Subject: three-axis gantry for our handling cells

We build handling cells for foundries and grinding shops and need a three-axis gantry positioning system, 100 a year. It works in dry, abrasive dust, which wears out our present axes within months.

It has to travel 1,200 mm along, 600 mm across and 500 mm up and down with a 53 kg tool (780 N with our safety factor), whose centre of mass lies up to 100 mm in front of its mounting face. We need 400 mm/s, reached in 0.35 s, and positions true within ±0.05 mm. If the control fails, a run into either end at full speed must do no damage.

It stands on our flat steel table, which we drill for M8 screws from below. Fixtures 440 mm wide and 250 mm high stand along the middle of the table, and the machine must clear them. With all its movements, but without motors, it must stay within 1,350 mm across, 2,150 mm along and 1,300 mm high. Our crane allows 250 kg.

We fit our own motors, switches and cables. The motors have a 130 mm flange with a 110 mm spigot, four M8 screws on a 145 mm circle, a 22 mm shaft, 4 N m continuous torque and a rotor of 12 kg cm². Please leave a guided way to the motors that move, for a cable bundle of 45 x 30 mm. Greasing must not mean taking an axis apart.

The price should stay under 12,000 euros without motors. You are a small machine shop that lives from milling, so we will pay for one special tool, not for a set.

The designer's answer:

**What the loads ask for**

The tool hangs in front of the machine, so tipping matters more than weight. I estimate 10 kg for the lift, 38 kg for the cross slide and 75 kg for the bridge, which makes 176 kg moving along the table with the tool. The customer's two motors that ride along add perhaps 15 kg, which the margins below have to cover. Reaching 400 mm/s in 0.35 s takes 1.14 m/s². I design the drives and stops for 480 mm/s, to leave a margin.

**A tool that passes in front of the uprights**

A bridge on two base axes suits the fixtures, which stand between the bases. If the vertical axis ran between the uprights, their centres would be 600 + 250 + 230 = 1,080 mm apart. With the bases and cable trays that makes 1,414 mm, over the limit. I put the vertical axis ahead of the bridge and the uprights behind it. The bases then stand 740 mm apart, with 490 mm free between them. The price is overhang, and the last 55 mm of cross stroke at each side lies above the bases.

The vertical body stays still and only its carriage moves. A moving body 870 mm long, with its lower end at 295 mm when down, would reach 295 + 500 + 870 = 1,665 mm when up.

Both bases are driven. With one screw, 0.02 mm of yielding over the 110 mm between guide blocks becomes 0.13 mm across 740 mm.

**One module, four times**

All axes share one section, 250 x 140 mm, with two size 25 rails at 168 mm centres. The cross module is itself the bridge. A separate steel beam, 150 x 150 x 6 mm and a metre long, would add 27 kg and use up most of the crane's margin.

With all the load on one upright, the tool gives 780 N x 471 mm = 367 N m about the base carriage. The other masses bring that to about 530 N m. Over 110 mm this is 4.8 kN, or 2.4 kN a block, and under 3 kN with the weight. The long blocks are rated at 32.7 kN. On the cross axis, about 340 N m over the 168 mm between the rails gives 1 kN a block. On the vertical axis, 780 N x 166 mm over 86 mm gives 0.8 kN a block, against 26.5 kN.

**Screws that turn slowly enough**

A belt stretches, and a broken one drops the tool, so I use ball screws, 25 mm with 20 mm lead. They turn at 1,200 rpm at 400 mm/s. A 10 mm lead would need 2,400 rpm, above the nut's 2,000. The base screw has 1,435 mm between bearings. With a 22 mm core it whips at about 2,000 rpm, even without counting the nut's support.

Lifting takes 63 kg x 10.95 m/s² = 690 N, which is 690 x 0.020 / (2π x 0.9) = 2.4 N m. Speeding up the rotor and screw brings it to about 3 N m before seal friction, against the motor's 4. The heavier-loaded base motor needs about 1.2 N m.

The price aim decides for rolled C7 screws over ground ones. That costs accuracy, as the check shows.

**Letting the screw find its own line**

Two 7004 angular contact bearings hold the motor end. One 6004 at the far end can slide 1 mm. A screw 30 K warmer than its body grows 1,435 x 11.5e-6 x 30 = 0.5 mm.

The nut housing and the far support have dowels in cross slots. They are fixed along the axis but follow the screw sideways until tightened. A shim sets the housing's height. This replaces tight tolerances through several milled pieces.

**Covers that fold into 56 mm**

When the vertical carriage touches its buffers, 56 mm is left for each cover. Telescopic steel plates would have to be shorter than that, so ten or more would be needed for 540 mm. Bellows of 15 folds at 3 mm close to 46 mm with their end flaps. A carriage of 215 mm, as on the other axes, would take 22.5 mm more at each end and leave no room, so this one is 170 mm long. Its tool face stands 6 mm over the end plates.

**Running into the ends**

Polyurethane buffers on the nut housing meet the screw supports. At 480 mm/s, half the moving mass carries 10 J and the screw, coupling and rotor about 20 J. I take 32 J. At the brief's 400 mm/s this also covers the nearer base when the cross slide is at its end: 132 kg carries 11 J, and the turning parts 14 J. A pair at about 840 N/mm stops that in 8.7 mm with 7.3 kN. If the motor keeps pushing, its 4 N m add 1.1 kN, which makes that 10.2 mm and 8.6 kN. Two 6 mm dowels under the support share it at 8,600 / (2 x 28.3) = 152 MPa in shear. The vertical bellows have only 10 mm, so that body must become longer.

**Uprights against the overhang**

Each upright is a 16 mm plate on a 15 mm foot, with two 12 mm ribs behind it. If the ribs alone carried the 530 N m, each would see 27 MPa where it is 70 mm wide, at the lowest row of bridge screws. The rib's own screw hole just above raises that to 46 MPa at most. If only the two rear rib screws held the foot, 530 N m over 147 mm would pull each M6 with 1.8 kN. A run into the buffers, at about 26 m/s², tips the bridge harder; ribs and screws are still to be worked out for it.

**What 100 machines a year pays for**

The one special tool goes into an extrusion die. Four bodies a machine use about 535 m of section a year, and milling slots and hollows from solid would cost far more time. The section is 6063-T6, which extrudes well. Only the rail seats and support pads are milled along it, in one set-up, so that the shoulders make the rails parallel.

The plates, carriages, housings and supports are milled from 6061-T6, so they need no tooling. Steel would break the mass limit. The round covers and spacers are turned. Bellows frames, trays and brackets are laser-cut from 2 mm sheet, and the trays and brackets are also bent. Rails, blocks, screws, bearings, couplings, bellows and chains are bought.

**Cables**

One drag chain runs beside the right base and one behind the bridge, each 57 x 40 mm inside. The vertical motor sits on the still body, so the second chain's end is near enough.

**Building and greasing**

Rails and blocks go on the body first, then the complete screw unit, the shim and the carriage. The far support is tightened last, with the carriage run close to it. The bellows and end plates follow. The motor plate has 0.4 mm of room on its dowels and is centred on the screw with a dial gauge.

For greasing, the M3 screws of a bellows come out from outside its plate. The bellows is pushed back to the carriage, and a straight tube reaches the nipples.

**Check against the brief**

- Strokes: met, with 1,280, 640 and 540 mm between buffers.
- Tool load: met for the guide blocks. Sag at the tool is too large: with all the load on one upright, its plate and ribs (7.6e6 mm⁴ on average) alone give 530,000 x 491 / (69,000 x 7.6e6) x 471 = 0.23 mm, which scales on the carriages would not see. The uprights must be stiffened or the control must correct it, and the rest is to be tested.
- Speed and acceleration: met on paper, with 3 N m needed of 4. Seal friction is to be tested.
- ±0.05 mm: missed. C7 allows about 0.05 mm in each 300 mm, so about 0.2 mm over 1,200 mm. Correction in the control can recover part of it. Before release, all four modules still need sealed linear scales that read the carriage itself, since even a ground screw grows as it warms. They cost money and, with no room under the bellows, must run along the body's flank with sealing air against the dust. How they are fixed there, and how an arm from each carriage reaches them clear of the bellows, the chain trays and the fixtures, is still to be worked out. The customer's control must read them, and the tool's position then has to be measured.
- End stops: missed for a vertical carriage that falls. For driven runs they are to be tested once the vertical body is longer and the uprights are worked out, together with the screw bearings, which take about 6 kN from the stopping rotor and screw and the pushing motor. The motor's peak torque, which adds to this, has to be asked of the customer. The buffers do not catch a loaded carriage that falls the whole stroke: 63 kg x 9.81 x 0.5 m = 309 J. That can injure someone, so before release the vertical screw still needs its own spring-applied brake, besides the motor's, to hold the tool even with the coupling broken. The customer's control must apply it as soon as the vertical scale and the motor disagree. Its size and its place on the screw are still to be worked out, and its stopping distance is to be tested. The model does not yet have this brake, the four scales or the longer vertical body.
- Fixtures: met without the scales, with 45 mm above them and 25 mm each side.
- Space: met, at about 1,190 x 1,920 x 1,165 mm with the chain's loop and buffer squeeze, but without the vertical brake and the longer vertical body. The brake has no room under the bellows, and whether both fit into the 135 mm of height left is still to be checked.
- Mass: about 220 kg by estimate without the scales, the vertical brake, the longer vertical body and any stiffening of the uprights, to be weighed with them.
- Table and motor fit: met, with twelve M8 slot nuts under each base, and a 110 mm seat, four M8 threads on 145 mm and a 22 mm bore for each motor, but without the vertical screw's own brake, which may change that motor's seat. The coupling grips 28 to 58 mm from the flange; whether the shaft is long enough is to be confirmed. The vertical motor needs a brake, since the screw runs back under 2 N m.
- Cables: met for size where they bend, if the customer's cables allow the chains' 75 mm radius, which is not yet known. Between the two chains the bundle has to be tied to the upright and the bridge. The tool's own cables and the vertical scale's have no guided way on the lift.
- Dust: to be tested. The bellows are open toward the body, and the blocks show beside the carriage behind their own seals. Both gaps need sealing lips or sealing air first.
- Greasing: provided for, reach to be tested.
- One special tool: met, the die.
- Price: not costed; quotes and machining hours must be added up. Rolled screws, the shared section and the shared pieces serve it. The four scales and the vertical brake count against it and may take it over the limit.

design.py (build123d, millimetres) builds the pieces and their assembly, and ends with product, the parts list, where each made piece names the folder of its shop programs. Its other words: bodies: what moves as one, the first standing still; joins: how the copies of a body hold; joints: a tree, each at 0 in the pose drawn; holds_by: the pair that keeps a setting, or hand, or load; flexible: thin and springy; stops: copies that meet at the end of a range; couples: gears, screws, belts and cables; order: each copy with the way it comes from, and how far; show: about six seconds of the product at work; stands: false if it is held, hung or bolted down; mounted: what a wall, door or bench holds; slings: cloth or cord fast to two bodies; posed: set so for the photo, and falls to its stop; carries: the load of its use; yearly: how many are made in a year; spec: the ratings, loads, sizes and flows of such a product; drives: what moves each axis; tools: tool points with their payload; unit: two parts of one bought reducer or screw. Part 1 of 2:

FILE: design.py
"""Three-axis gantry of four ball screw modules under bellows, sold without motors or controls."""

import functools
import math
from collections import defaultdict
from typing import NamedTuple

from build123d import *


# ---- Fasteners
PITCH = {3: 0.5, 4: 0.7, 5: 0.8, 6: 1, 8: 1.25}
TAP_DRILL = {3: 2.5, 4: 3.3, 5: 4.2, 6: 5, 8: 6.8}
CLEARANCE = {3: 3.4, 4: 4.5, 5: 5.5, 6: 6.6, 8: 9}
COUNTERBORE = {3: (6, 6.5), 6: (11, 7), 8: (14, 9)}  # diameter, depth
THREAD_DEPTH = {4: 8, 5: 10, 6: 14, 8: 16}
DRILL_PAST = 2  # pitches of drilled hole under a thread
CAP_HEAD = {3: (5.5, 2.5), 4: (7, 3), 5: (8.5, 4), 6: (10, 5), 8: (13, 6)}  # ISO 4762: head, key
BUTTON_HEAD = {4: (7.6, 2.2, 2.5), 5: (9.5, 2.75, 3), 6: (10.5, 3.3, 4)}  # ISO 7380: head, height, key
DOWEL_D, DOWEL_L, DOWEL_HOLE = 6, 16, 9
DOWEL_DRILL, DOWEL_PAST = 5.8, 1
DOWEL_SLOT_W, DOWEL_PLAY = DOWEL_D + 0.03, 0.5  # a slot in which a dowel locates in one direction only, and its play each way along it
WASHER = (10, 5.3, 1)  # ISO 7089 M5
LEAD_IN = 0.5
EDGE = 1  # chamfer on the plates' edges
EDGE_BREAK = 0.3  # on other cut edges that a hand meets

# ---- Module: x across it, y along it from the motor face, z up from its back
MODULE_W, MODULE_H = 250, 140
AXIS_Z = 80  # the screw above the back
PLATE_T, PLATE_CORNER = 20, 2
PLATE_RELIEF = 0.5  # the plates end short of the back, so that a base bears on the table with its profile alone
PILOT_D, PILOT_DEPTH, MOTOR_PCD, SHAFT_WAY_D = 110, 8, 145, 65  # flange of a 130 mm servo motor
SETTING_HOLE = 6.8  # the motor plate hangs on its dowels with room to be centred on the screw

# Profile
PROFILE_W, DECK_Z = 210, 38
SLOT_PITCH = 42
BACK_SLOT = (10.2, 4.5, 17, 10.5, 13.5)  # slot 10 for T-slot nuts: mouth, lip, room, depth of its flanks, depth
SIDE_SLOT = (6.2, 3, 12, 7, 9.2)  # slot 6 for T-slot nuts, likewise
SIDE_SLOT_Z = 20
WALL, WEB, PROFILE_R = 3, 13, 1
PORT_Z, PORT_THREAD = 21, 22
PORT_X = [k * SLOT_PITCH for k in (-2, -1, 1, 2)]
RAIL_X = 2 * SLOT_PITCH
SEAT_Z, SEAT_W, SHOULDER = 45, 26, 3  # rail seats, each with a shoulder; milled in one set-up, these make the rails parallel
PAD_Z, PAD_X, PAD_THREAD = 40, SLOT_PITCH, 11.5  # pads for the screw's supports
TROUGH_W, TROUGH_Z = 70, 30
END_DOWEL_Z = 36
BACK_DOWEL_X = 99  # in the solid edge of the back: squares a module on what carries it

# Profile rail and block, size 25 (ISO 12090-1)
RAIL_W, RAIL_H, RAIL_WAIST, RAIL_PITCH, RAIL_GAP = 23, 22, 16.6, 60, 1
RAIL_HOLE, RAIL_HEAD, RAIL_SINK = 7, 11, 9
BLOCK_H, BLOCK_W, BLOCK_GAP, BLOCK_PLAY = 40, 48, 5.5, 0.1
BLOCK_ACROSS, BLOCK_THREAD = 35, 8  # its screws
CAP_L, WIPER_L, NIPPLE_Z = 10.5, 2.5, 31
CAP_SCREWS, CAP_SCREW_L, CAP_THREAD = [(-18, 17), (18, 17)], 20, 9  # across, up
CAP_SCREW_HEAD = 6.72  # ISO 10642 M3

# Carriage
CARRIAGE_W, CARRIAGE_L = 230, 215
CARRIAGE_Z = SEAT_Z + BLOCK_H
TUNNEL_W, TUNNEL_Z = 110, 113
LIP_X, LIP_H = RAIL_X - BLOCK_W / 2, 4  # one lip, for the master row of blocks; the other row finds its place in the screw holes
LAND_W, LAND_H = 184, 6  # Z's tool face stands over its end plates, its bellows and the motor's flange
STEP_BREAK_X = LAND_W / 2 + 5  # beside the land, the ends' edges are broken from here outward
BLOCK_SINK = 12
TOOL_GRID = 2 * SLOT_PITCH  # the tool face's M8 holes
TOOL_DOWELS = [(TOOL_GRID, SLOT_PITCH), (-TOOL_GRID, -SLOT_PITCH)]  # foot and adapter take one in a hole and the other in a slot that points at it
FLAG_HOLES = [(0, 95), (0, 112), (18, 126)]  # along, up: for the buyer's switch flag


class Slide(NamedTuple):
    """A carriage and its four guide blocks; sizes are along the rails."""

    name: str
    length: float
    tool_y: float
    block_y: float
    block_l: float  # its steel body
    block_pitch: float  # its screws
    housing_y: float  # the nut housing from its middle
    land: float  # its tool face over the end plates

    @property
    def tool_holes(self):
        return [(i * TOOL_GRID, j * self.tool_y) for j in (-1, 0, 1) for i in (-1, 0, 1) if i or j]

    @property
    def blocks(self):
        return [(i * RAIL_X, j * self.block_y) for j in (-1, 1) for i in (-1, 1)]

    @property
    def block_screws(self):
        return [(x + i * BLOCK_ACROSS / 2, y + j * self.block_pitch / 2) for x, y in self.blocks for i in (-1, 1) for j in (-1, 1)]

    @property
    def housing_screws(self):
        return [(x, self.housing_y + s) for x, s in HOUSING_SCREWS]

    @property
    def housing_dowels(self):
        return [(x, self.housing_y + s) for x, s in HOUSING_DOWELS]


LONG = Slide("Long", CARRIAGE_L, TOOL_GRID, 55, 78.6, 50, 22, 0)
SHORT = Slide("Short", 170, 65, 43, 58, 35, 55, LAND_H)  # on Z, where a long one would leave the bellows no room to close within the full stroke
TOOL_HOLES = LONG.tool_holes

# Ball screw 25 with a flanged nut (DIN 69051)
SCREW_D, JOURNAL_D, DRIVE_D = 25, 20, 17
SCREW_LEAD = 20  # on all axes, which keeps the nuts under their top speed of 2000 rpm
SHOULDER_Y, JOURNAL_L, LOCK_THREAD, DRIVE_L, TAIL_L = 167, 60, 15, 25, 16
NUT_D, NUT_L, NUT_FLANGE_D, NUT_FLANGE_T, NUT_FLAT, NUT_PCD = 40, 85, 62, 12, 48, 51
NUT_HOLES = [(NUT_PCD / 2 * math.cos(math.radians(a)), NUT_PCD / 2 * math.sin(math.radians(a))) for a in (45, 90, 135, 225, 270, 315)]
CLIP_D, CLIP_T, CLIP_GROOVE = 19, 1.2, 1.3  # DIN 471 20 x 1.2

# Nut housing
# The nut is piloted in its H7 bore. The shim sets its height; sideways it follows the screw, its dowels in cross slots, until it is tightened from the tool face.
HOUSING_W, HOUSING_L, HOUSING_UNDER, HOUSING_CORNER = 104, 40, 34, 2
SHIM_T, SHIM_DOWEL_HOLE = 0.5, 6.4  # shim stock, picked in steps of 0.02 for the gap gauged at the fixed support
HOUSING_TOP = TUNNEL_Z - SHIM_T - AXIS_Z
NUT_THREAD, HOUSING_SINK = 16, 11
HOUSING_SCREWS = [(i * PAD_X, j * 12) for i in (-1, 1) for j in (-1, 1)]
HOUSING_DOWELS = [(-35, 0), (35, 0)]

# Ends of travel
# A pair of buffers (about 840 N/mm) takes a run-in at 480 mm/s, 32 J with the motor's rotor, in 9 mm and with 7.3 kN. The bellows leave it 10 mm or more, the nut's screws and nipple 17.
OVERTRAVEL = {"Y": 40, "X": 20, "Z": 20}  # between each end of the rated stroke and the buffers, for the buyer's limit switches
BUFFER_D, BUFFER_L, BUFFER_STUD = 25, 35, 10
BUFFER_SPOTS = [(-40, -21), (40, -21)]  # under the grease gun's way to the nut

# Screw supports
BEARING_D, BEARING_W, INNER_RING_D = 42, 12, 27  # 7004 and 6004
SEAL_D, SEAL_W, SEAL_SEAT, SEAL_LIP_D = 35, 5, 5.5, 27  # shaft seal 25 x 35 x 5
SPACER_L, SPACER_BORE = 11, 20.02
SUPPORT_W, SUPPORT_CROWN, SUPPORT_R, SUPPORT_CORNER = 104, 30, 6.5, 5
TONGUE_H, TONGUE_W = 3, TROUGH_W - 0.2  # 0.1 of room a side, in which the floating support follows the screw until it is tightened
SPIGOT_L, SPIGOT_D, COVER_T, COVER_D, COVER_PCD = 4.5, BEARING_D - 0.04, 5.5, 60, 51
COVER_GAP = 0.5  # under its flange, so that the spigot clamps the outer rings
BEARING_SEAT = SPIGOT_L - COVER_GAP + 2 * BEARING_W
FIXED_L, FLOATING_L = 37, 34
FLOATING_SEAT, FLOATING_LIP_D, FLOAT = 31, 37, 1  # the bearing lies deep, so that the nut's tail can enter the bore as the buffers give
SUPPORT_SCREW_END = 7  # four screws hold a support down; two dowels between them take the thrust and the buffers' blow
BEARINGS_Y = SHOULDER_Y - SPACER_L - 2 * BEARING_W
COVER_Y = BEARINGS_Y - SPIGOT_L
FIXED_Y = COVER_Y + COVER_GAP
COVER_HOLES = [(COVER_PCD / 2 * math.cos(math.radians(a)), COVER_PCD / 2 * math.sin(math.radians(a))) for a in (45, 135, 225, 315)]
LOCK_NUT_D, LOCK_NUT_L, BRASS_PAD = 36, 13, (4, 2)
HUB_D, HUB_L, JAW_GAP, JAW_L, MOTOR_SHAFT_D = 55, 30, 18, 16, 22  # jaw coupling, size 24
CLAMP_X, CLAMP_SEAT = 18.5, 8

# Bellows
FOLD_W, FOLD_TOP, FOLD_FOOT, FOLD_DEPTH, FOLD_CORNER = 248, 139, 46, 26, 5  # a fold closes to 3 mm and opens to 40
CLOTH, STIFFENER = 1.2, 0.8
FLAP_W, FLAP_T = 10, 0.5  # each end of the cloth is bonded flat to its frame
HOOK = [(2, 10), (-2.2, 13.3), (-2.2, 14.4), (2, 17.7)]  # a stiffener's nose in the rail's outer groove: from its flank, up
RIDER = [(2, 22.5), (-5.5, 22.5), (-0.5, 27.5)]  # and its foot on the rail, cut back for a grease gun
FRAME_T, FRAME_W, FRAME_OPEN_W, FRAME_OPEN_Z, FRAME_R = 2, 246, 194, 112, 3
# A plate frame is tapped, and its screws go in from outside the plate. With them out, the bellows is pushed back to the carriage:
# the coupling's clamp screws lie open, and a straight tube reaches the grease nipples, or a driver the carriage frame's screws, inside the folded pack.
TOP_SCREWS = [(x, 131) for x in (-70, 0, 70)]
SIDE_SCREWS = [(x, z) for x in (-116, 116) for z in (58, 93)]
END_PLATE_SCREWS = TOP_SCREWS + SIDE_SCREWS
MOTOR_PLATE_SCREWS = [(x, z) for x, z in END_PLATE_SCREWS if x]  # all clear of the motor's flange
STUD_HOLE, STUD_THREAD = 8, 10  # a carriage frame is located on the heads of the three top screws
EAR_X, EAR_Z, EAR_SCREWS = 66, 88, [(-76, 96), (76, 96)]  # and held by two ears inside the folds

# ---- Gantry
BASE_SPAN = 740
BRIDGE_Y, BRIDGE_Z, SLIDE_X, LIFT_Z, COLUMN_TOP = 823, 730, 57, 882, 1165
Y_LENGTH, X_LENGTH, Z_LENGTH = 1800, 1035, 870
FOOT_T, FOOT_CORNER = 15, 3
UPRIGHT_W, UPRIGHT_T, UPRIGHT_H, UPRIGHT_Y = 226, 16, 675, 49
UPRIGHT_Z = MODULE_H + FOOT_T
UPRIGHT_COLUMNS = (-87, 0, 87)
UPRIGHT_DOWELS = (-30, 30)
BEAM_DOWELS = [(x, BRIDGE_Z - BACK_DOWEL_X - UPRIGHT_Z) for x in UPRIGHT_DOWELS]  # a slot for the left upright, a hole for the right
BEAM_SCREWS = [(x, BRIDGE_Z - UPRIGHT_Z + k * 2 * SLOT_PITCH) for k in (-1, 0, 1) for x in UPRIGHT_COLUMNS]
RIB_T, RIB_X, RIB_FOOT, RIB_TOP, RIB_KNEE = 12, 58, 147, 36, 76
RIB_SCREWS = [40 + k * 120 for k in range(6)]  # up its back
RIB_FOOT_SCREWS = (40, 131)  # from its back
RIB_HOLES = [(a, z) for a in (79, 114) for z in (16, 57)]  # from its back, up
ADAPTER_H, ADAPTER_T = 380, 20
COLUMN_SCREWS = [(i * 2 * SLOT_PITCH, z) for z in (-165, -124, 124, 165) for i in (-1, 0, 1)]
COLUMN_DOWELS = [(BACK_DOWEL_X, z) for z in (-145, 145)]  # a slot below, a hole above
SLOT_SCREW_L, SLOT_REACH = 20, BACK_SLOT[4] - 1  # through the slot nut, 1 mm off the slot's floor
SLOT_GRIP = SLOT_SCREW_L - SLOT_REACH
BEAM_Y = BRIDGE_Y + UPRIGHT_Y + UPRIGHT_T
ADAPTER_Y = BEAM_Y + MODULE_H

# Slot nuts that are left free, held by their balls: across and along their module
SPARE_PITCH = 23
TABLE_NUTS = [(x, 150 + k * 300) for x in (-RAIL_X, RAIL_X) for k in range(6)]  # for the buyer's screws from under the table
BEAM_SPARES = [(0, 297 + k * SPARE_PITCH) for k in range(3)] + [(RAIL_X, 415)]
COLUMN_SPARES = [(x, Z_LENGTH - 35 - k * SPARE_PITCH) for x, count in ((-RAIL_X, 3), (0, 6)) for k in range(count)]

# Drag chains, trays and brackets
LINK_PITCH, LINK_H, LINK_W, CHEEK, BAR_W, BAR_T, PIN_D = 66, 50, 70, 3.2, 28, 5, 9
BAR_FLARE, RING_D, RING_W, RING_DEPTH, PIN_BORE = 6, 38, 1.5, 0.6, 6
END_L, END_H, END_HOLE, END_HOLE_PITCH = 46, 24, 34, 34
SHEET_T, BEND_R, SHEET_CORNER = 2, 2, 3
TRAY_W, TRAY_LIP, TRAY_RISE, TRAY_DROP, TRAY_HOLE = 104, 16, 17, 10, 16
CHAIN_OUT = 57  # the chain's middle from the profile
Y_TRAY_L, Y_TRAY_STARTS, X_TRAY_L, X_TRAY_START = 710, (22, 935), 470, -250
TRAY_SCREW_END = 60
Y_SHELF_Z, Y_BRACKET_W, Y_BRACKET_Y, Y_BRACKET_FOOT = 226, 76, 740, 157
X_SHELF_Z, X_FLANGE_W, X_BRACKET_SCREWS, X_BRACKET_HOLE = 975, 19.5, (-SLOT_PITCH, SLOT_PITCH), 12
SHELF_RIM = 4
Y_LINKS = (18, (20, 68, 116, 160), 6)  # links on the tray, angles of those in the loop, links that hang free above
X_LINKS = (10, (40, 89, 135), 6)


def support_screws(length):
    return (SUPPORT_SCREW_END, length - SUPPORT_SCREW_END)


class Module(NamedTuple):
    name: str
    kind: str
    slide: Slide
    at: Location
    length: float
    stroke: float  # as rated
    carriage: float  # its middle from the motor face
    nut_side: int  # the base carriages are turned round, and their fixed supports set back, which leaves room for their longer bellows
    setback: float
    folds: tuple
    fixed: str
    moving: str
    back_dowels: tuple = ()  # from the motor face

    @property
    def profile(self):
        return self.length - 2 * PLATE_T

    @property
    def travel(self):  # from buffer to buffer
        return self.stroke + 2 * OVERTRAVEL[self.kind]

    @property
    def nut(self):  # the housing's face under the nut's flange
        return self.carriage + self.nut_side * self.slide.housing_y - HOUSING_L / 2

    @property
    def back(self):  # travel left toward the motor
        return self.nut - BUFFER_L - self.setback - FIXED_Y - FIXED_L

    @property
    def floating(self):  # the floating support's face
        return self.nut - self.back + self.travel + HOUSING_L + BUFFER_L

    @property
    def thread(self):
        return self.floating + FLOATING_SEAT - FLOAT - BEARING_W - SHOULDER_Y - self.setback

    @property
    def rail_holes(self):  # along the profile
        count = int((self.profile - RAIL_PITCH) // RAIL_PITCH) + 1
        return [self.profile / 2 + (k - (count - 1) / 2) * RAIL_PITCH for k in range(count)]

    @property
    def supports(self):  # along the profile: start and length of the two
        return (FIXED_Y + self.setback - PLATE_T, FIXED_L), (self.floating - PLATE_T, FLOATING_L)

    @property
    def pad_holes(self):
        return [start + s for start, length in self.supports for s in support_screws(length)]

    @property
    def pad_dowels(self):
        return [start + length / 2 for start, length in self.supports]

    @property
    def bellows(self):  # start and length of the two
        start, far = PLATE_T + FRAME_T, self.carriage + self.slide.length / 2 + FRAME_T
        return (start, self.carriage - self.slide.length / 2 - FRAME_T - start), (far, self.length - start - far)

    def way(self, x, y, z):
        return [round(v, 6) for v in (self.at * Pos(x, y, z)).position - self.at.position]

    def point(self, x, y, z):
        return [round(v, 3) for v in (self.at * Pos(x, y, z)).position]


RIGHT = Module("right base", "Y", LONG, Pos(BASE_SPAN / 2, 0, 0), Y_LENGTH, 1200, BRIDGE_Y, -1, 15, (36, 38), "frame", "bridge")
LEFT = RIGHT._replace(name="left base", at=Pos(-BASE_SPAN / 2, 0, 0))
BEAM = Module("beam", "X", LONG, Plane((X_LENGTH / 2, BEAM_Y, BRIDGE_Z), (0, 0, -1), (0, 1, 0)).location, X_LENGTH, 600, X_LENGTH / 2 - SLIDE_X, 1, 0, (18, 18), "bridge", "cross slide",
              tuple(X_LENGTH / 2 - k * BASE_SPAN / 2 - x for k, (x, _) in zip((-1, 1), BEAM_DOWELS)))
COLUMN = Module("column", "Z", SHORT, Plane((SLIDE_X, ADAPTER_Y + ADAPTER_T, COLUMN_TOP), (1, 0, 0), (0, 1, 0)).location, Z_LENGTH, 500, COLUMN_TOP - LIFT_Z, 1, 0, (15, 15), "cross slide", "lift",
                tuple(COLUMN_TOP - BRIDGE_Z - z for _, z in COLUMN_DOWELS))
MODULES = (RIGHT, LEFT, BEAM, COLUMN)


def chain_path(links, rise):
    """Each link's pivot and angle, from the fixed end; the last pivot is the moving end's, at that rise."""
    lying, loop, upper = links
    left = rise - sum(LINK_PITCH * math.sin(math.radians(a)) for a in loop)
    angles = [0] * lying + list(loop) + [180 - math.degrees(math.asin(left / upper / LINK_PITCH))] * upper + [180]
    pivots = [(0, 0)]
    for a in angles:
        pivots.append((pivots[-1][0] + LINK_PITCH * math.cos(math.radians(a)), pivots[-1][1] + LINK_PITCH * math.sin(math.radians(a))))
    return pivots, angles


Y_TRAY_Z, X_TRAY_Z = SIDE_SLOT_Z + TRAY_RISE, BRIDGE_Z + 2 * SLOT_PITCH + TRAY_RISE
Y_PATH, X_PATH = chain_path(Y_LINKS, Y_SHELF_Z - Y_TRAY_Z), chain_path(X_LINKS, X_SHELF_Z - X_TRAY_Z)
Y_CHAIN_X, X_CHAIN_Y = BASE_SPAN / 2 + PROFILE_W / 2 + CHAIN_OUT, BEAM_Y - CHAIN_OUT
Y_BRACKET_X = BASE_SPAN / 2 + RIB_X + RIB_T / 2
X_BRACKET_Z = BRIDGE_Z + ADAPTER_H / 2
Y_SHELF_L, X_SHELF_L = Y_CHAIN_X - Y_BRACKET_X + LINK_W / 2 + SHELF_RIM, ADAPTER_Y - X_CHAIN_Y + LINK_W / 2 + SHELF_RIM
# Holes of the two brackets, in their own coordinates
Y_SHELF_HOLES = [(Y_CHAIN_X - Y_BRACKET_X + k * END_HOLE_PITCH / 2, Y_TRAY_STARTS[0] + TRAY_HOLE + Y_PATH[0][-1][0] - Y_BRACKET_Y) for k in (-1, 1)]
Y_LEG_HOLES = [(BRIDGE_Y + UPRIGHT_Y - a - Y_BRACKET_Y, UPRIGHT_Z + z - Y_SHELF_Z) for a, z in RIB_HOLES]
X_SHELF_HOLES = [(X_TRAY_START + TRAY_HOLE + X_PATH[0][-1][0] - SLIDE_X, X_CHAIN_Y - ADAPTER_Y + k * END_HOLE_PITCH / 2) for k in (-1, 1)]
MOTOR_HOLES = [(MOTOR_PCD / 2 * math.cos(math.radians(a)), MOTOR_PCD / 2 * math.sin(math.radians(a))) for a in (45, 135, 225, 315)]

LOW = (Align.CENTER, Align.CENTER, Align.MIN)
HIGH = (Align.CENTER, Align.CENTER, Align.MAX)


# ---- Features
def tapped(d, depth=None):
    """Blind tapped holes at the current locations."""
    depth = depth or THREAD_DEPTH[d]
    Hole(d / 2, depth)
    Hole(TAP_DRILL[d] / 2, depth + DRILL_PAST * PITCH[d])


def counterbored(d, depth, sink=None):
    CounterBoreHole(CLEARANCE[d] / 2, COUNTERBORE[d][0] / 2, sink or COUNTERBORE[d][1], depth)


def dowelled(reamed=DOWEL_HOLE):
    Hole(DOWEL_D / 2, reamed)
    Hole(DOWEL_DRILL / 2, DOWEL_HOLE + DOWEL_PAST)


def dowel_slot():
    """A slot along X for a dowel at each current location."""
    Box(2 * DOWEL_PLAY, DOWEL_SLOT_W, DOWEL_HOLE, align=HIGH, mode=Mode.SUBTRACT)
    with GridLocations(2 * DOWEL_PLAY, 1, 2, 1):
        Hole(DOWEL_SLOT_W / 2, DOWEL_HOLE)
    Hole(DOWEL_DRILL / 2, DOWEL_HOLE + DOWEL_PAST)


def broken_edge(length):
    """Breaks a square edge that runs along X through each current location."""
    Box(length, math.sqrt(2) * EDGE_BREAK, math.sqrt(2) * EDGE_BREAK, rotation=(45, 0, 0), mode=Mode.SUBTRACT)


def line_of(pair):
    """The way from the first dowel of a pair to the second."""
    return tuple((Vector(pair[1]) - Vector(pair[0])).normalized())


def facing(way, points, along=None):
    """Locations at these points whose holes are drilled from that side."""
    return Locations(*[Plane(origin=p, x_dir=along, z_dir=way).location for p in points])


def cut_corners(x0, y0, x1, y1, c):
    return [(x0 + c, y0), (x1 - c, y0), (x1, y0 + c), (x1, y1 - c), (x1 - c, y1), (x0 + c, y1), (x0, y1 - c), (x0, y0 + c)]


def mirrored(half):
    return half + [(-x, y) for x, y in reversed(half) if x]


# ---- Profile: along X from its motor end
def slot_outline(sizes):
    mouth, lip, room, flank, depth = sizes
    return mirrored([(mouth / 2, -1), (mouth / 2, lip), (room / 2, lip), (room / 2, flank), (room / 2 - (depth - flank), depth)])


def profile_section(stock=0):
    """The section; as extruded, its seats and pads carry stock for milling."""
    seat_in, seat_out, pad_in, pad_out = RAIL_X - RAIL_W / 2 - SHOULDER, RAIL_X + SEAT_W / 2, TROUGH_W / 2 - stock, PAD_X + WEB / 2 + 1
    slope, room, flank, roof = PAD_Z - TONGUE_H - 2 - TROUGH_Z, BACK_SLOT[2] / 2 + WALL, BACK_SLOT[3] + 1, BACK_SLOT[4] + WALL
    haunch = roof - flank
    with BuildSketch() as section:
        Polygon(*mirrored([(PROFILE_W / 2, 0), (PROFILE_W / 2, DECK_Z), (seat_out, DECK_Z), (seat_out, SEAT_Z + stock), (seat_in, SEAT_Z + stock), (seat_in, DECK_Z), (pad_out, DECK_Z),
                           (pad_out, PAD_Z + stock), (pad_in, PAD_Z + stock), (pad_in, PAD_Z - TONGUE_H - 1), (TROUGH_W / 2 - 1, PAD_Z - TONGUE_H - 1), (TROUGH_W / 2 - 2 - slope, TROUGH_Z)]), align=None)
        with Locations(*[(k * (seat_in + (SHOULDER + stock) / 2), SEAT_Z) for k in (-1, 1)]):  # the rails' shoulders
            Rectangle(SHOULDER + stock, SHOULDER, align=(Align.CENTER, Align.MIN))
        with GridLocations(SLOT_PITCH, 1, 5, 1):
            Polygon(*slot_outline(BACK_SLOT), align=None, mode=Mode.SUBTRACT)
        with Locations(Location((PROFILE_W / 2, SIDE_SLOT_Z), 90), Location((-PROFILE_W / 2, SIDE_SLOT_Z), -90)):
            Polygon(*slot_outline(SIDE_SLOT), align=None, mode=Mode.SUBTRACT)
        inner = [(WALL / 2, roof), (room - haunch, roof), (room, flank), (room, WALL), (PAD_X - room, WALL), (PAD_X - room, flank), (PAD_X - WEB / 2, roof), (PAD_X - WEB / 2, TROUGH_Z - WALL), (WALL / 2, TROUGH_Z - WALL)]
        outer = [(PAD_X + WEB / 2, roof), (PAD_X + room, flank), (PAD_X + room, WALL), (RAIL_X - room, WALL), (RAIL_X - room, flank), (RAIL_X - WEB / 2, roof),
                 (RAIL_X - WEB / 2, DECK_Z - WALL - haunch), (RAIL_X - room, DECK_Z - WALL), (PAD_X + WEB / 2, DECK_Z - WALL)]
        for void in (inner, outer):
            Polygon(*void, align=None, mode=Mode.SUBTRACT)
            Polygon(*[(-x, z) for x, z in reversed(void)], align=None, mode=Mode.SUBTRACT)
        fillet(section.vertices().filter_by(lambda v: v.Y < 0.1 or abs(v.X) > PROFILE_W / 2 - 0.1), PROFILE_R)
        fillet([v for wire in section.face().inner_wires() for v in wire.vertices()], PROFILE_R)
        with Locations(*[(x, PORT_Z) for x in PORT_X]):
            Circle(TAP_DRILL[8] / 2, mode=Mode.SUBTRACT)
    return section.sketch


def make_profile(module):
    with BuildPart() as profile:
        extrude(Plane.YZ * profile_section(), module.profile, dir=(1, 0, 0))
        with Locations(*[Pos(s, 0, 0) * Rot(0, 0, 90) for s in (0, module.profile)]):  # the ends of its back lie open beside the plates' chamfers
            broken_edge(PROFILE_W)
        with Locations(*[(s, y, SEAT_Z) for s in module.rail_holes for y in (-RAIL_X, RAIL_X)]):
            tapped(6)
        with Locations(*[(s, y, PAD_Z) for s in module.pad_holes for y in (-PAD_X, PAD_X)]):
            tapped(6, PAD_THREAD)
        with Locations(*[(s, y, PAD_Z) for s in module.pad_dowels for y in (-PAD_X, PAD_X)]):
            dowelled(DOWEL_HOLE + DOWEL_PAST)
        for s in module.back_dowels:
            with facing((0, 0, -1), [(s - PLATE_T, -BACK_DOWEL_X, 0)]):
                dowelled(DOWEL_HOLE + DOWEL_PAST)
        for s, way in ((0, -1), (module.profile, 1)):
            with facing((way, 0, 0), [(s, y, PORT_Z) for y in PORT_X]):
                Hole(8 / 2, PORT_THREAD)
            with facing((way, 0, 0), [(s, y, END_DOWEL_Z) for y in (-RAIL_X, RAIL_X)]):
                dowelled(DOWEL_HOLE + DOWEL_PAST)
    return profile.part


def make_y_profile():
    return make_profile(RIGHT)


def make_x_profile():
    return make_profile(BEAM)


def make_z_profile():
    return make_profile(COLUMN)


# ---- Pieces across a module: origin on the screw's axis, Y away from the back, outer or motor-side face on Z = 0
PLATE_OUTLINE = cut_corners(-MODULE_W / 2, PLATE_RELIEF - AXIS_Z, MODULE_W / 2, MODULE_H - AXIS_Z, PLATE_CORNER)
PLATE_DOWELS = [(x, END_DOWEL_Z - AXIS_Z, -PLATE_T) for x in (-RAIL_X, RAIL_X)]
HOUSING_OUTLINE = cut_corners(-HOUSING_W / 2, -HOUSING_UNDER, HOUSING_W / 2, HOUSING_TOP, HOUSING_CORNER)
SHIM_W = HOUSING_W - 2 * HOUSING_CORNER
SUPPORT_OUTLINE = mirrored([(SUPPORT_W / 2, PAD_Z - TONGUE_H - AXIS_Z), (SUPPORT_W / 2, 0), (SUPPORT_CROWN, 0), (SUPPORT_CROWN, SUPPORT_CROWN - SUPPORT_CORNER), (SUPPORT_CROWN - SUPPORT_CORNER, SUPPORT_CROWN)])


def module_plate(frame_screws):
    with BuildPart() as plate:
        with BuildSketch():
            Polygon(*PLATE_OUTLINE, align=None)
        extrude(amount=-PLATE_T)
        chamfer(plate.edges().filter_by(Plane.XY), EDGE)
        with Locations(*[(x, PORT_Z - AXIS_Z) for x in PORT_X]):
            counterbored(8, PLATE_T)
        with Locations(*[(x, z - AXIS_Z) for x, z in frame_screws]):
            counterbored(3, PLATE_T)
    return plate.part


def make_end_plate():
    with BuildPart() as plate:
        add(module_plate(END_PLATE_SCREWS))
        with facing((0, 0, -1), PLATE_DOWELS[:1]):
            dowelled()
        with facing((0, 0, -1), PLATE_DOWELS[1:]):
            dowel_slot()
    return plate.part


def make_motor_plate():
    with BuildPart() as plate:
        add(module_plate(MOTOR_PLATE_SCREWS))
        Hole(PILOT_D / 2, PILOT_DEPTH)
        Cone(PILOT_D / 2, PILOT_D / 2 + EDGE, EDGE, align=HIGH, mode=Mode.SUBTRACT)
        with Locations((0, 0, -PILOT_DEPTH)):
            CounterSinkHole(SHAFT_WAY_D / 2, SHAFT_WAY_D / 2 + 2 * EDGE, PLATE_T, 90)
        with Locations(*MOTOR_HOLES):
            Hole(8 / 2)
        with facing((0, 0, -1), PLATE_DOWELS):
            Hole(SETTING_HOLE / 2, DOWEL_HOLE)
    return plate.part


def support_block(length):
    with BuildPart() as block:
        with BuildSketch() as outline:
            Polygon(*SUPPORT_OUTLINE, align=None)
            fillet(outline.vertices().filter_by(lambda v: abs(v.Y) < 0.1 and abs(v.X) < SUPPORT_W / 2 - 1), SUPPORT_R)
            with Locations(*[(k * (SUPPORT_W + TONGUE_W) / 4, PAD_Z - AXIS_Z - TONGUE_H / 2) for k in (-1, 1)]):  # leaves the tongue that centres it in the profile
                Rectangle((SUPPORT_W - TONGUE_W) / 2, TONGUE_H, mode=Mode.SUBTRACT)
        extrude(amount=-length)
        with facing((0, 1, 0), [(x, 0, -s) for x in (-PAD_X, PAD_X) for s in support_screws(length)]):
            Hole(CLEARANCE[6] / 2)
        with facing((0, -1, 0), [(x, PAD_Z - AXIS_Z, -length / 2) for x in (-PAD_X, PAD_X)], (1, 0, 0)):
            dowel_slot()
    return block.part


def make_fixed_support():
    with BuildPart() as support:
        add(support_block(FIXED_L))
        CounterSinkHole(BEARING_D / 2, BEARING_D / 2 + LEAD_IN, BEARING_SEAT, 90)
        with Locations((0, 0, -BEARING_SEAT)):
            CounterSinkHole(SEAL_D / 2, SEAL_D / 2 + LEAD_IN, SEAL_SEAT, 90)
        Hole(SEAL_LIP_D / 2)
        with Locations(*COVER_HOLES):
            tapped(4)
    return support.part


def make_floating_support():
    with BuildPart() as support:
        add(support_block(FLOATING_L))
        CounterSinkHole(BEARING_D / 2, BEARING_D / 2 + LEAD_IN, FLOATING_SEAT, 90)
        Hole(FLOATING_LIP_D / 2)
    return support.part


def make_bearing_cover():
    with BuildPart() as cover:
        Cylinder(COVER_D / 2, COVER_T, align=LOW)
        Cylinder(SPIGOT_D / 2, SPIGOT_L, align=HIGH)
        chamfer(cover.edges().group_by(Axis.Z)[0] + cover.edges().group_by(Axis.Z)[-1], LEAD_IN)
        with facing((0, 0, -1), [(0, 0, -SPIGOT_L)]):
            CounterSinkHole(SEAL_D / 2, SEAL_D / 2 + LEAD_IN, SEAL_SEAT, 90)
        Hole(SEAL_LIP_D / 2)
        with Locations(*COVER_HOLES):
            Hole(CLEARANCE[4] / 2)
    return cover.part


def make_spacer():
    with BuildPart() as spacer:
        Cylinder(SCREW_D / 2, SPACER_L, align=HIGH)
        chamfer(spacer.edges().filter_by(GeomType.CIRCLE), LEAD_IN)
        Hole(SPACER_BORE / 2)
    return spacer.part


def make_nut_housing():
    with BuildPart() as housing:
        with BuildSketch():
            Polygon(*HOUSING_OUTLINE, align=None)
        extrude(amount=-HOUSING_L)
        CounterSinkHole(NUT_D / 2, NUT_D / 2 + LEAD_IN, HOUSING_L, 90)
        with Locations(*NUT_HOLES):
            tapped(6, NUT_THREAD)
        with Locations(*BUFFER_SPOTS):
            tapped(6)
        with facing((0, 0, -1), [(x, y, -HOUSING_L) for x, y in BUFFER_SPOTS]):
            tapped(6)
        with facing((0, 1, 0), [(x, HOUSING_TOP, s - HOUSING_L / 2) for x, s in HOUSING_SCREWS]):
            tapped(8)
        with facing((0, 1, 0), [(x, HOUSING_TOP, s - HOUSING_L / 2) for x, s in HOUSING_DOWELS]):
            dowelled()
    return housing.part


def make_housing_shim():
    with BuildPart() as shim:
        with BuildSketch():
            RectangleRounded(SHIM_W, HOUSING_L, HOUSING_CORNER)
            with Locations(*HOUSING_SCREWS):
                Circle(CLEARANCE[8] / 2, mode=Mode.SUBTRACT)
            with Locations(*HOUSING_DOWELS):
                Circle(SHIM_DOWEL_HOLE / 2, mode=Mode.SUBTRACT)
        extrude(amount=SHIM_T)
    return shim.part


FRAME_LEG = [(FRAME_OPEN_W / 2, FOLD_FOOT), (FRAME_W / 2, FOLD_FOOT), (FRAME_W / 2, FOLD_TOP)]
PLATE_FRAME_OUTLINE = mirrored([(x, z - AXIS_Z) for x, z in [(FRAME_OPEN_W / 2, FRAME_OPEN_Z), *FRAME_LEG]])
CARRIAGE_FRAME_OUTLINE = mirrored([(x, z - AXIS_Z) for x, z in [(EAR_X, FRAME_OPEN_Z), (EAR_X, EAR_Z), (FRAME_OPEN_W / 2, EAR_Z), *FRAME_LEG]])
CARRIAGE_FRAME_HOLES = [(x, z - AXIS_Z, d) for spots, d in ((TOP_SCREWS, STUD_HOLE), (EAR_SCREWS, CLEARANCE[4])) for x, z in spots]


def bellows_frame(corners, holes):
    with BuildPart() as frame:
        with BuildSketch() as outline:
            Polygon(*corners, align=None)
            fillet(outline.vertices(), FRAME_R)
            for x, y, d in holes:
                with Locations((x, y)):
                    Circle(d / 2, mode=Mode.SUBTRACT)
        extrude(amount=FRAME_T, dir=(0, 0, 1))
    return frame.part


def make_plate_frame():
    return bellows_frame(PLATE_FRAME_OUTLINE, [(x, z - AXIS_Z, 3) for x, z in END_PLATE_SCREWS])


def make_carriage_frame():
    return bellows_frame(CARRIAGE_FRAME_OUTLINE, CARRIAGE_FRAME_HOLES)


# ---- Carriage: origin over its middle, level with the end plates
def carriage_outline(slide):
    return cut_corners(-CARRIAGE_W / 2, -slide.length / 2, CARRIAGE_W / 2, slide.length / 2, LEAD_IN)


def make_carriage(slide):
    seat, roof = CARRIAGE_Z - MODULE_H, TUNNEL_Z - MODULE_H
    with BuildPart() as carriage:
        with BuildSketch(Plane.XZ):
            Polygon(*mirrored([(TUNNEL_W / 2, roof), (TUNNEL_W / 2, seat), (CARRIAGE_W / 2, seat), (CARRIAGE_W / 2, 0)]), align=None)
            with Locations((TUNNEL_W / 2, seat)):
                Rectangle(LIP_X - TUNNEL_W / 2, LIP_H, align=(Align.MIN, Align.MAX))
            if slide.land:
                Rectangle(LAND_W, slide.land, align=(Align.CENTER, Align.MIN))
        extrude(amount=slide.length / 2, both=True)
        chamfer(carriage.edges().filter_by(Axis.Y).group_by(Axis.Z)[0].sort_by(Axis.X)[-1], LEAD_IN)
        flanks = carriage.edges().filter_by(Axis.Y).group_by(Axis.X)
        chamfer([edge for edge in flanks[0] + flanks[-1] if edge.center().Z < slide.land - LEAD_IN], LEAD_IN)
        with BuildSketch():  # breaks the four upright corners
            Polygon(*carriage_outline(slide), align=None)
        extrude(amount=MODULE_H, both=True, mode=Mode.INTERSECT)
        chamfer(carriage.edges().group_by(Axis.Z)[-1], LEAD_IN)
        if slide.land:
            with GridLocations(CARRIAGE_W / 2 + STEP_BREAK_X, slide.length, 2, 2):
                broken_edge(CARRIAGE_W / 2 - STEP_BREAK_X)
        with Locations(*[(x, y, slide.land) for x, y in slide.block_screws]):
            counterbored(6, slide.land - seat, slide.land + BLOCK_SINK)
        with Locations(*[(x, y, slide.land) for x, y in slide.housing_screws]):
            counterbored(8, slide.land - roof, slide.land + HOUSING_SINK)
        with Locations(*[(x, y, slide.land) for x, y in slide.tool_holes]):
            tapped(8)
        with Locations(*[(x, y, slide.land) for x, y in TOOL_DOWELS]):
            dowelled()
        with facing((0, 0, -1), [(x, y, roof) for x, y in slide.housing_dowels], (1, 0, 0)):
            dowel_slot()
        for k in (-1, 1):
            with facing((0, k, 0), [(x, k * slide.length / 2, z - MODULE_H) for x, z in TOP_SCREWS + EAR_SCREWS]):
                tapped(4, STUD_THREAD)
            with facing((k, 0, 0), [(k * CARRIAGE_W / 2, s, z - MODULE_H) for s, z in FLAG_HOLES]):
                tapped(4)
    return carriage.part


def make_long_carriage():
    return make_carriage(LONG)


def make_short_carriage():
    return make_carriage(SHORT)


# ---- Uprights and adapter: plates with their upper face on Z = 0
FOOT_OUTLINE = cut_corners(-CARRIAGE_W / 2, -CARRIAGE_L / 2, CARRIAGE_W / 2, CARRIAGE_L / 2, FOOT_CORNER)
UPRIGHT_OUTLINE = [(-UPRIGHT_W / 2, 0), (UPRIGHT_W / 2, 0), (UPRIGHT_W / 2, UPRIGHT_H), (-UPRIGHT_W / 2, UPRIGHT_H)]
RIB_OUTLINE = [(-RIB_FOOT, 0), (0, 0), (0, UPRIGHT_H), (-RIB_TOP, UPRIGHT_H), (-RIB_FOOT, RIB_KNEE)]
ADAPTER_OUTLINE = [(-CARRIAGE_L / 2, -ADAPTER_H / 2), (CARRIAGE_L / 2, -ADAPTER_H / 2), (CARRIAGE_L / 2, ADAPTER_H / 2), (-CARRIAGE_L / 2, ADAPTER_H / 2)]
FOOT_PLATE_SCREWS = [(x, UPRIGHT_Y + UPRIGHT_T / 2) for x in UPRIGHT_COLUMNS]
FOOT_PLATE_DOWELS = [(x, UPRIGHT_Y + UPRIGHT_T / 2) for x in UPRIGHT_DOWELS]
FOOT_RIB_SCREWS = [(x, UPRIGHT_Y - a) for x in (-RIB_X, RIB_X) for a in RIB_FOOT_SCREWS]
PLATE_RIB_SCREWS = [(x, z) for x in (-RIB_X, RIB_X) for z in RIB_SCREWS]
ADAPTER_DOWELS = [(-s, -x) for x, s in TOOL_DOWELS]


def flat_plate(outline, thickness):
    with BuildPart() as plate:
        with BuildSketch():
            Polygon(*outline, align=None)
        extrude(amount=-thickness)
        chamfer(plate.edges().filter_by(Plane.XY), EDGE)
    return plate.part


def make_foot():
    with BuildPart() as foot:
        add(flat_plate(FOOT_OUTLINE, FOOT_T))
        with Locations(*TOOL_HOLES):
            counterbored(8, FOOT_T)
        with Locations(FOOT_PLATE_DOWELS[0]):
            dowelled()
        with Locations(FOOT_PLATE_DOWELS[1]):
            dowel_slot()
        with facing((0, 0, -1), [(x, y, -FOOT_T) for x, y in FOOT_PLATE_SCREWS]):
            counterbored(8, FOOT_T)
        with facing((0, 0, -1), [(x, y, -FOOT_T) for x, y in FOOT_RIB_SCREWS]):
            counterbored(6, FOOT_T)
        with facing((0, 0, -1), [(*TOOL_DOWELS[0], -FOOT_T)]):
            dowelled()
        with facing((0, 0, -1), [(*TOOL_DOWELS[1], -FOOT_T)], line_of(TOOL_DOWELS)):
            dowel_slot()
    return foot.part


def make_upright_plate():
    with BuildPart() as plate:
        add(flat_plate(UPRIGHT_OUTLINE, UPRIGHT_T))
        with Locations(*BEAM_SCREWS):
            counterbored(8, UPRIGHT_T, UPRIGHT_T - SLOT_GRIP)
        with facing((0, 0, -1), [(x, z, -UPRIGHT_T) for x, z in PLATE_RIB_SCREWS]):
            counterbored(6, UPRIGHT_T)
        with facing((0, 0, -1), [(*BEAM_DOWELS[0], -UPRIGHT_T)], (1, 0, 0)):
            dowel_slot()
        with facing((0, 0, -1), [(*BEAM_DOWELS[1], -UPRIGHT_T)]):
            dowelled(DOWEL_HOLE + DOWEL_PAST)
        with facing((0, -1, 0), [(x, 0, -UPRIGHT_T / 2) for x in UPRIGHT_COLUMNS]):
            tapped(8)
        with facing((0, -1, 0), [(x, 0, -UPRIGHT_T / 2) for x in UPRIGHT_DOWELS]):
            dowelled(DOWEL_HOLE + DOWEL_PAST)
    return plate.part


def make_rib():
    with BuildPart() as rib:
        add(flat_plate(RIB_OUTLINE, RIB_T))
        with Locations(*[(-a, z) for a, z in RIB_HOLES]):
            Hole(5 / 2)
        with facing((1, 0, 0), [(0, z, -RIB_T / 2) for z in RIB_SCREWS]):
            tapped(6)
        with facing((0, -1, 0), [(-a, 0, -RIB_T / 2) for a in RIB_FOOT_SCREWS]):
            tapped(6)
    return rib.part


def make_adapter_plate():
    with BuildPart() as plate:
        add(flat_plate(ADAPTER_OUTLINE, ADAPTER_T))
        with Locations(*COLUMN_SCREWS):
            counterbored(8, ADAPTER_T, ADAPTER_T - SLOT_GRIP)
        with Locations(ADAPTER_DOWELS[0]):
            dowelled()
        with facing((0, 0, 1), [(*ADAPTER_DOWELS[1], 0)], line_of(ADAPTER_DOWELS)):
            dowel_slot()
        with facing((0, 0, -1), [(x, y, -ADAPTER_T) for x, y in TOOL_HOLES]):
            counterbored(8, ADAPTER_T)
        with facing((0, 0, -1), [(*COLUMN_DOWELS[0], -ADAPTER_T)], (0, 1, 0)):
            dowel_slot()
        with facing((0, 0, -1), [(*COLUMN_DOWELS[1], -ADAPTER_T)]):
            dowelled()
        with facing((0, 1, 0), [(x, ADAPTER_H / 2, -X_BRACKET_HOLE) for x in X_BRACKET_SCREWS]):
            tapped(5)
    return plate.part


# ---- Sheet metal: the face that carries the chain lies on Z = 0
def bent_section(points, bends):
    """A strip's section from its sharp outline; bends are the pairs of inner and outer corners."""
    with BuildSketch() as section:
        Polygon(*points, align=None)
        for corners in bends:
            for corner, radius in zip(corners, (BEND_R, BEND_R + SHEET_T)):
                fillet(section.vertices().sort_by_distance((*points[corner], 0))[0], radius)
    return section.sketch


def tray_screws(length):
    return (TRAY_SCREW_END, length / 2, length - TRAY_SCREW_END)


def tray_holes(length):
    return [(s, -CHAIN_OUT + k * END_HOLE_PITCH / 2) for s in (TRAY_HOLE, length - TRAY_HOLE) for k in (-1, 1)]


def make_tray(length):
    t, foot = SHEET_T, -TRAY_RISE - TRAY_DROP
    outline = [(0, foot), (0, 0), (t - TRAY_W, 0), (t - TRAY_W, TRAY_LIP), (-TRAY_W, TRAY_LIP), (-TRAY_W, -t), (-t, -t), (-t, foot)]
    with BuildPart() as tray:
        extrude(Plane.YZ * bent_section(outline, [(6, 1), (2, 5)]), length, dir=(1, 0, 0))
        fillet(tray.edges().filter_by(Axis.Y).group_by(Axis.Z)[0] + tray.edges().filter_by(Axis.Y).group_by(Axis.Z)[-1], SHEET_CORNER)
        chamfer(tray.edges().filter_by(Axis.X).group_by(Axis.Z)[-1], EDGE_BREAK)  # runs all round the blank, on both faces
        with Locations(*tray_holes(length)):
            Hole(CLEARANCE[5] / 2, t)
        with facing((0, 1, 0), [(s, 0, -TRAY_RISE) for s in tray_screws(length)]):
            Hole(CLEARANCE[6] / 2, t)
    return tray.part


def make_y_tray():
    return make_tray(Y_TRAY_L)


def make_x_tray():
    return make_tray(X_TRAY_L)


def make_y_bracket():
    t, foot = SHEET_T, Y_BRACKET_FOOT - Y_SHELF_Z
    outline = [(0, foot), (t, foot), (t, -t), (Y_SHELF_L, -t), (Y_SHELF_L, 0), (0, 0)]
    with BuildPart() as bracket:
        extrude(Plane.XZ * bent_section(outline, [(2, 5)]), Y_BRACKET_W, dir=(0, 1, 0))
        fillet(bracket.edges().filter_by(Axis.X).group_by(Axis.Z)[0] + bracket.edges().filter_by(Axis.Z).group_by(Axis.X)[-1], SHEET_CORNER)
        with Locations(*Y_SHELF_HOLES):
            Hole(CLEARANCE[5] / 2, t)
        with facing((-1, 0, 0), [(0, y, z) for y, z in Y_LEG_HOLES]):
            Hole(CLEARANCE[5] / 2, t)
    return bracket.part


def make_x_bracket():
    t, foot = SHEET_T, X_BRACKET_Z - X_SHELF_Z
    outline = [(-X_SHELF_L, 0), (-X_SHELF_L, -t), (0, -t), (0, foot), (X_FLANGE_W, foot), (X_FLANGE_W, foot + t), (t, foot + t), (t, 0)]
    with BuildPart() as bracket:
        extrude(Plane.YZ * bent_section(outline, [(2, 7), (6, 3)]), CARRIAGE_L / 2, both=True)
        tips = bracket.edges().filter_by(Axis.Z).group_by(Axis.Y)
        fillet(tips[0] + tips[-1], SHEET_CORNER)
        with Locations(*X_SHELF_HOLES, *[(x, X_BRACKET_HOLE, foot + t) for x in X_BRACKET_SCREWS]):
            Hole(CLEARANCE[5] / 2, t)
    return bracket.part


# ---- Bought: guides, along X
def rail_section(play=0):
    w, n, h = RAIL_W / 2 + play, RAIL_WAIST / 2 + play, RAIL_H
    with BuildSketch(Plane.YZ) as section:
        Polygon(*mirrored([(w, -play), (w, h * 0.45), (n, h * 0.58), (n, h * 0.68), (w, h * 0.8), (w, h * 0.95 + play), (w - h * 0.05, h + play)]), align=None)
    return section.sketch


def make_rail(module):
    with BuildPart() as rail:
        extrude(rail_section(), module.profile / 2 - RAIL_GAP, both=True)
        with Locations(*[(s - module.profile / 2, 0, RAIL_H) for s in module.rail_holes]):
            CounterBoreHole(RAIL_HOLE / 2, RAIL_HEAD / 2, RAIL_SINK, RAIL_H)
    return rail.part


def block_slice(length, inset):
    with BuildPart() as part:
        with Locations((0, 0, BLOCK_GAP)):
            Box(length, BLOCK_W - 2 * inset, BLOCK_H - BLOCK_GAP - inset, align=LOW)
        chamfer(part.edges().filter_by(Axis.X).group_by(Axis.Z)[-1], 0.8)
        extrude(rail_section(BLOCK_PLAY), length, both=True, mode=Mode.SUBTRACT)
    return part.part


def make_guide_block(slide):
    with BuildPart() as block:
        add(block_slice(slide.block_l, 0))
        with Locations((0, 0, BLOCK_H)), GridLocations(slide.block_pitch, BLOCK_ACROSS, 2, 2):
            Hole(6 / 2, BLOCK_THREAD)
        for k in (-1, 1):
            with facing((k, 0, 0), [(k * slide.block_l / 2, y, z) for y, z in CAP_SCREWS]):
                Hole(3 / 2, CAP_THREAD)
    return block.part


def block_end(length, inset, sink):
    with BuildPart() as end:
        add(block_slice(length, inset))
        with facing((1, 0, 0), [(0, 0, NIPPLE_Z)]):
            Hole(6 / 2)
        with facing((1, 0, 0), [(length / 2, y, z) for y, z in CAP_SCREWS]):
            CounterSinkHole(CLEARANCE[3] / 2, sink / 2, length, 90)
    return end.part


def make_block_cap():
    return block_end(CAP_L, 0.3, CLEARANCE[3] + 0.2)


def make_block_wiper():
    return block_end(WIPER_L, 0.8, CAP_SCREW_HEAD)


# ---- Bought: the screw drive, with Z toward the motor
def make_ball_screw(module):
    with BuildPart() as screw:
        Cylinder(SCREW_D / 2, module.thread, align=HIGH)  # the right-hand ball thread, at its major diameter
        chamfer(screw.edges().filter_by(GeomType.CIRCLE), LEAD_IN)
        Cylinder(JOURNAL_D / 2, JOURNAL_L, align=LOW)
        Cylinder(DRIVE_D / 2, JOURNAL_L + DRIVE_L + module.setback, align=LOW)
        Cylinder(JOURNAL_D / 2, module.thread + TAIL_L, align=HIGH)
        ends = screw.edges().filter_by(GeomType.CIRCLE).sort_by(Axis.Z)
        chamfer([ends[0], ends[-1]], LEAD_IN)
        with BuildSketch(Plane.XY.offset(-module.thread - BEARING_W)):  # circlip groove
            Circle(JOURNAL_D / 2)
            Circle(CLIP_D / 2, mode=Mode.SUBTRACT)
        extrude(amount=-CLIP_GROOVE, mode=Mode.SUBTRACT)
        with BuildSketch(Plane.XY.offset(JOURNAL_L - LOCK_THREAD)):  # run-out of the lock nut's thread
            Circle(JOURNAL_D / 2)
            Circle(JOURNAL_D / 2 - 0.7, mode=Mode.SUBTRACT)
        extrude(amount=-1.5, mode=Mode.SUBTRACT)
    return screw.part

def make_ball_nut():
    with BuildPart() as nut:
        Cylinder(NUT_FLANGE_D / 2, NUT_FLANGE_T, align=LOW)
        Box(NUT_FLAT, NUT_FLANGE_D, NUT_FLANGE_T, align=LOW, mode=Mode.INTERSECT)
        with Locations(*NUT_HOLES):
            Hole(CLEARANCE[6] / 2)
        Cylinder(NUT_D / 2 - 0.01, NUT_L - NUT_FLANGE_T, align=HIGH)
        chamfer(nut.edges().filter_by(GeomType.CIRCLE).sort_by(Axis.Z)[0], 0.8)
        Hole(SCREW_D / 2 + 0.2)
        with Locations((0, 0, NUT_FLANGE_T), (0, 0, NUT_FLANGE_T - NUT_L)):  # seats of the wipers
            Hole(SCREW_D / 2 + 3.5, 1)
        with facing((1, 0, 0), [(NUT_FLAT / 2, 0, NUT_FLANGE_T / 2)]):
            Hole(6 / 2, 7.5)
            Hole(3 / 2, NUT_FLAT / 2)
    return nut.part


def make_ring(outside, bore, width):
    with BuildPart() as ring:
        Cylinder(outside / 2, width, align=LOW)
        Hole(bore / 2)
    return ring.part


def make_shaft_seal():
    r, h, w = SCREW_D / 2, (SEAL_D - SCREW_D) / 2, SEAL_W
    case = [(0.93, 0), (1, 0.1), (1, 0.9), (0.93, 1), (0.76, 1), (0.72, 0.95), (0.72, 0.28)]
    lip = [(0.3, 0.28), (0.25, 0.42), (0.36, 0.6), (0.36, 0.88), (0.23, 0.95), (0, 0.72), (0.205, 0.28), (0.22, 0)]
    with BuildPart() as seal:
        with BuildSketch(Plane.XZ):
            Polygon(*[(r + a * h, b * w) for a, b in case + lip], align=None)
        revolve(axis=Axis.Z)
    return seal.part


def make_circlip():
    inner, lug, band, gap = CLIP_D / 2, 4, 2.6, 3.6
    across = (gap + lug) / 2
    with BuildPart() as ring:
        with BuildSketch():
            with Locations((0, 0.2 * band)):
                Circle(inner + 0.8 * band)
            with Locations((-across, -0.6 * inner), (across, -0.6 * inner)):
                Rectangle(lug, inner + lug, align=(Align.CENTER, Align.MAX))
            Circle(inner + lug, mode=Mode.INTERSECT)
            Circle(inner, mode=Mode.SUBTRACT)
            Rectangle(gap, inner + 2 * lug, align=(Align.CENTER, Align.MAX), mode=Mode.SUBTRACT)
            with Locations(*[(k * across, -math.sqrt((inner + lug / 2) ** 2 - across**2)) for k in (-1, 1)]):
                Circle(1, mode=Mode.SUBTRACT)  # for the pliers
        extrude(amount=CLIP_T)
    return ring.part


def make_lock_nut():
    with BuildPart() as nut:
        Cylinder(LOCK_NUT_D / 2, LOCK_NUT_L, align=LOW)
        chamfer(nut.edges().filter_by(GeomType.CIRCLE), EDGE)
        Hole(JOURNAL_D / 2)
        with PolarLocations(LOCK_NUT_D / 2, 4, 45):  # for a hook spanner
            Box(4, 5, LOCK_NUT_L, align=LOW, mode=Mode.SUBTRACT)
        with facing((0, 1, 0), [(0, LOCK_NUT_D / 2, LOCK_NUT_L / 2)]):
            Hole(5 / 2, (LOCK_NUT_D - JOURNAL_D) / 2 - BRASS_PAD[1])
            Hole(BRASS_PAD[0] / 2, LOCK_NUT_D / 2)
    return nut.part


def make_brass_pad():
    with BuildPart() as pad:
        Cylinder(BRASS_PAD[0] / 2, BRASS_PAD[1], align=LOW)
    return pad.part


def sectors(count, start, angle, inside):
    with BuildSketch() as shape:
        with PolarLocations(0, count, start):
            Polygon((0, 0), *[(HUB_D, k * HUB_D * math.tan(math.radians(angle / 2))) for k in (-1, 1)], align=None)
        Circle(HUB_D / 2, mode=Mode.INTERSECT)
        Circle(inside / 2, mode=Mode.SUBTRACT)
    return shape.sketch


def make_coupling_hub(bore):
    with BuildPart() as hub:
        Cylinder(HUB_D / 2, HUB_L, align=HIGH)
        chamfer(hub.edges().group_by(Axis.Z)[0], EDGE)
        extrude(sectors(4, 45, 25, 34), JAW_L)
        Hole(bore / 2)
        Box(HUB_D, 1.5, HUB_L, align=(Align.MIN, Align.CENTER, Align.MAX), mode=Mode.SUBTRACT)
        with facing((0, 1, 0), [(CLAMP_X, CLAMP_SEAT, -HUB_L / 2)]):
            CounterBoreHole(CLEARANCE[6] / 2, COUNTERBORE[6][0] / 2, 0.001, CLAMP_SEAT)
            Cylinder(COUNTERBORE[6][0] / 2, HUB_D, align=LOW, mode=Mode.SUBTRACT)
            Hole(6 / 2)
    return hub.part


def make_spider():
    with BuildPart() as spider:
        with BuildSketch():
            add(sectors(8, 22.5, 20, 30))
            Circle(33 / 2)
            Circle(27 / 2, mode=Mode.SUBTRACT)
        extrude(amount=JAW_GAP)
    return spider.part


def make_buffer():
    with BuildPart() as buffer:
        Cylinder(BUFFER_D / 2, BUFFER_L, align=LOW)
        fillet(buffer.edges().group_by(Axis.Z)[-1], 3)
        Cylinder(6 / 2, BUFFER_STUD, align=HIGH)
    return buffer.part


def make_grease_nipple():
    with BuildPart() as nipple:
        with BuildSketch(Plane.XZ):
            Polygon((1.25, -5.5), (2.4, -5.5), (3, -4.9), (3, 3), (2.45, 4.4), (2.45, 5.8), (3.25, 6.8), (3.25, 7.9), (1.6, 10.5), (0, 10.5), (0, 3), (1.25, 3), align=None)
        revolve(axis=Axis.Z)
        with BuildSketch():
            RegularPolygon(7 / 2, 6, major_radius=False, rotation=30)
            Circle(1.25, mode=Mode.SUBTRACT)
        extrude(amount=3)
    return nipple.part


def make_angled_nipple():
    with BuildPart() as nipple:
        Cylinder(6 / 2, 5.5, align=HIGH)
        chamfer(nipple.edges().group_by(Axis.Z)[0], 0.6)
        with BuildSketch():
            RegularPolygon(9 / 2, 6, major_radius=False, rotation=30)
        extrude(amount=12.5)
        with BuildSketch(Plane.XY.offset(8)):
            Polygon((0, 0), (12, 0), (12, 1.6), (9.4, 3.25), (8.3, 3.25), (7.3, 2.45), (5.9, 2.45), (4.5, 3), (0, 3), align=None)
        revolve(axis=Axis((0, 0, 8), (1, 0, 0)))
        Hole(1.25, 8)
    return nipple.part


# ---- Bought: bellows, along -Z like the pieces across a module
def fold_rim(depth):
    w, top = FOLD_W / 2 - depth, FOLD_TOP - AXIS_Z - depth
    return mirrored([(w, FOLD_FOOT - AXIS_Z), (w, top - FOLD_CORNER), (w - FOLD_CORNER, top)])


def fold_section(depth, at, flap=0):
    with BuildSketch(Plane.XY.offset(-at)) as section:
        Polygon(*fold_rim(depth - flap), *reversed(fold_rim(depth + CLOTH)), align=None)
    return section.sketch


def make_bellows(module, end):
    length, count = module.bellows[end][1], module.folds[end]
    pitch = (length - 2 * FLAP_T) / count
    rise = (pitch - STIFFENER) / 2
    guide = [(RAIL_X + RAIL_W / 2 + x, SEAT_Z + z - AXIS_Z) for x, z in HOOK + RIDER]
    with BuildPart() as fold:
        loft([fold_section(FOLD_DEPTH, 0), fold_section(0, rise)], ruled=True)
        with BuildSketch(Plane.XY.offset(-rise)):  # the stiffener, which rides on the rails
            way = mirrored([(guide[0][0], FOLD_FOOT - AXIS_Z), *guide, (guide[-1][0], FRAME_OPEN_Z - AXIS_Z)])
            Polygon(*fold_rim(0), *reversed(way), align=None)
        extrude(amount=STIFFENER, dir=(0, 0, -1))
        loft([fold_section(0, pitch - rise), fold_section(FOLD_DEPTH, pitch)], ruled=True)
    with BuildPart() as bellows:
        with Locations(*[(0, 0, -FLAP_T - k * pitch) for k in range(count)]):
            add(fold.part, clean=False)
        for at in (0, length - FLAP_T):
            extrude(fold_section(FOLD_DEPTH, at, FLAP_W), FLAP_T, dir=(0, 0, -1), clean=False)
    return bellows.part


# ---- Bought: drag chains, in the XZ plane
def cheeks(outline, layer):
    """The outer (0) or inner (1) pair of side plates."""
    with BuildPart() as pair:
        extrude(Plane.XZ.offset(LINK_W / 2 - layer * CHEEK) * outline, CHEEK, dir=(0, 1, 0))
        mirror(about=Plane.XZ)
    return pair.part


def pivot_rings():
    """The ring round the pivot, sunk in both outer cheeks."""
    with BuildSketch(Plane.XZ.offset(LINK_W / 2), Plane.XZ.offset(RING_DEPTH - LINK_W / 2)) as rings:
        Circle(RING_D / 2)
        Circle(RING_D / 2 - RING_W, mode=Mode.SUBTRACT)
    return extrude(rings.sketch, -RING_DEPTH, mode=Mode.SUBTRACT)
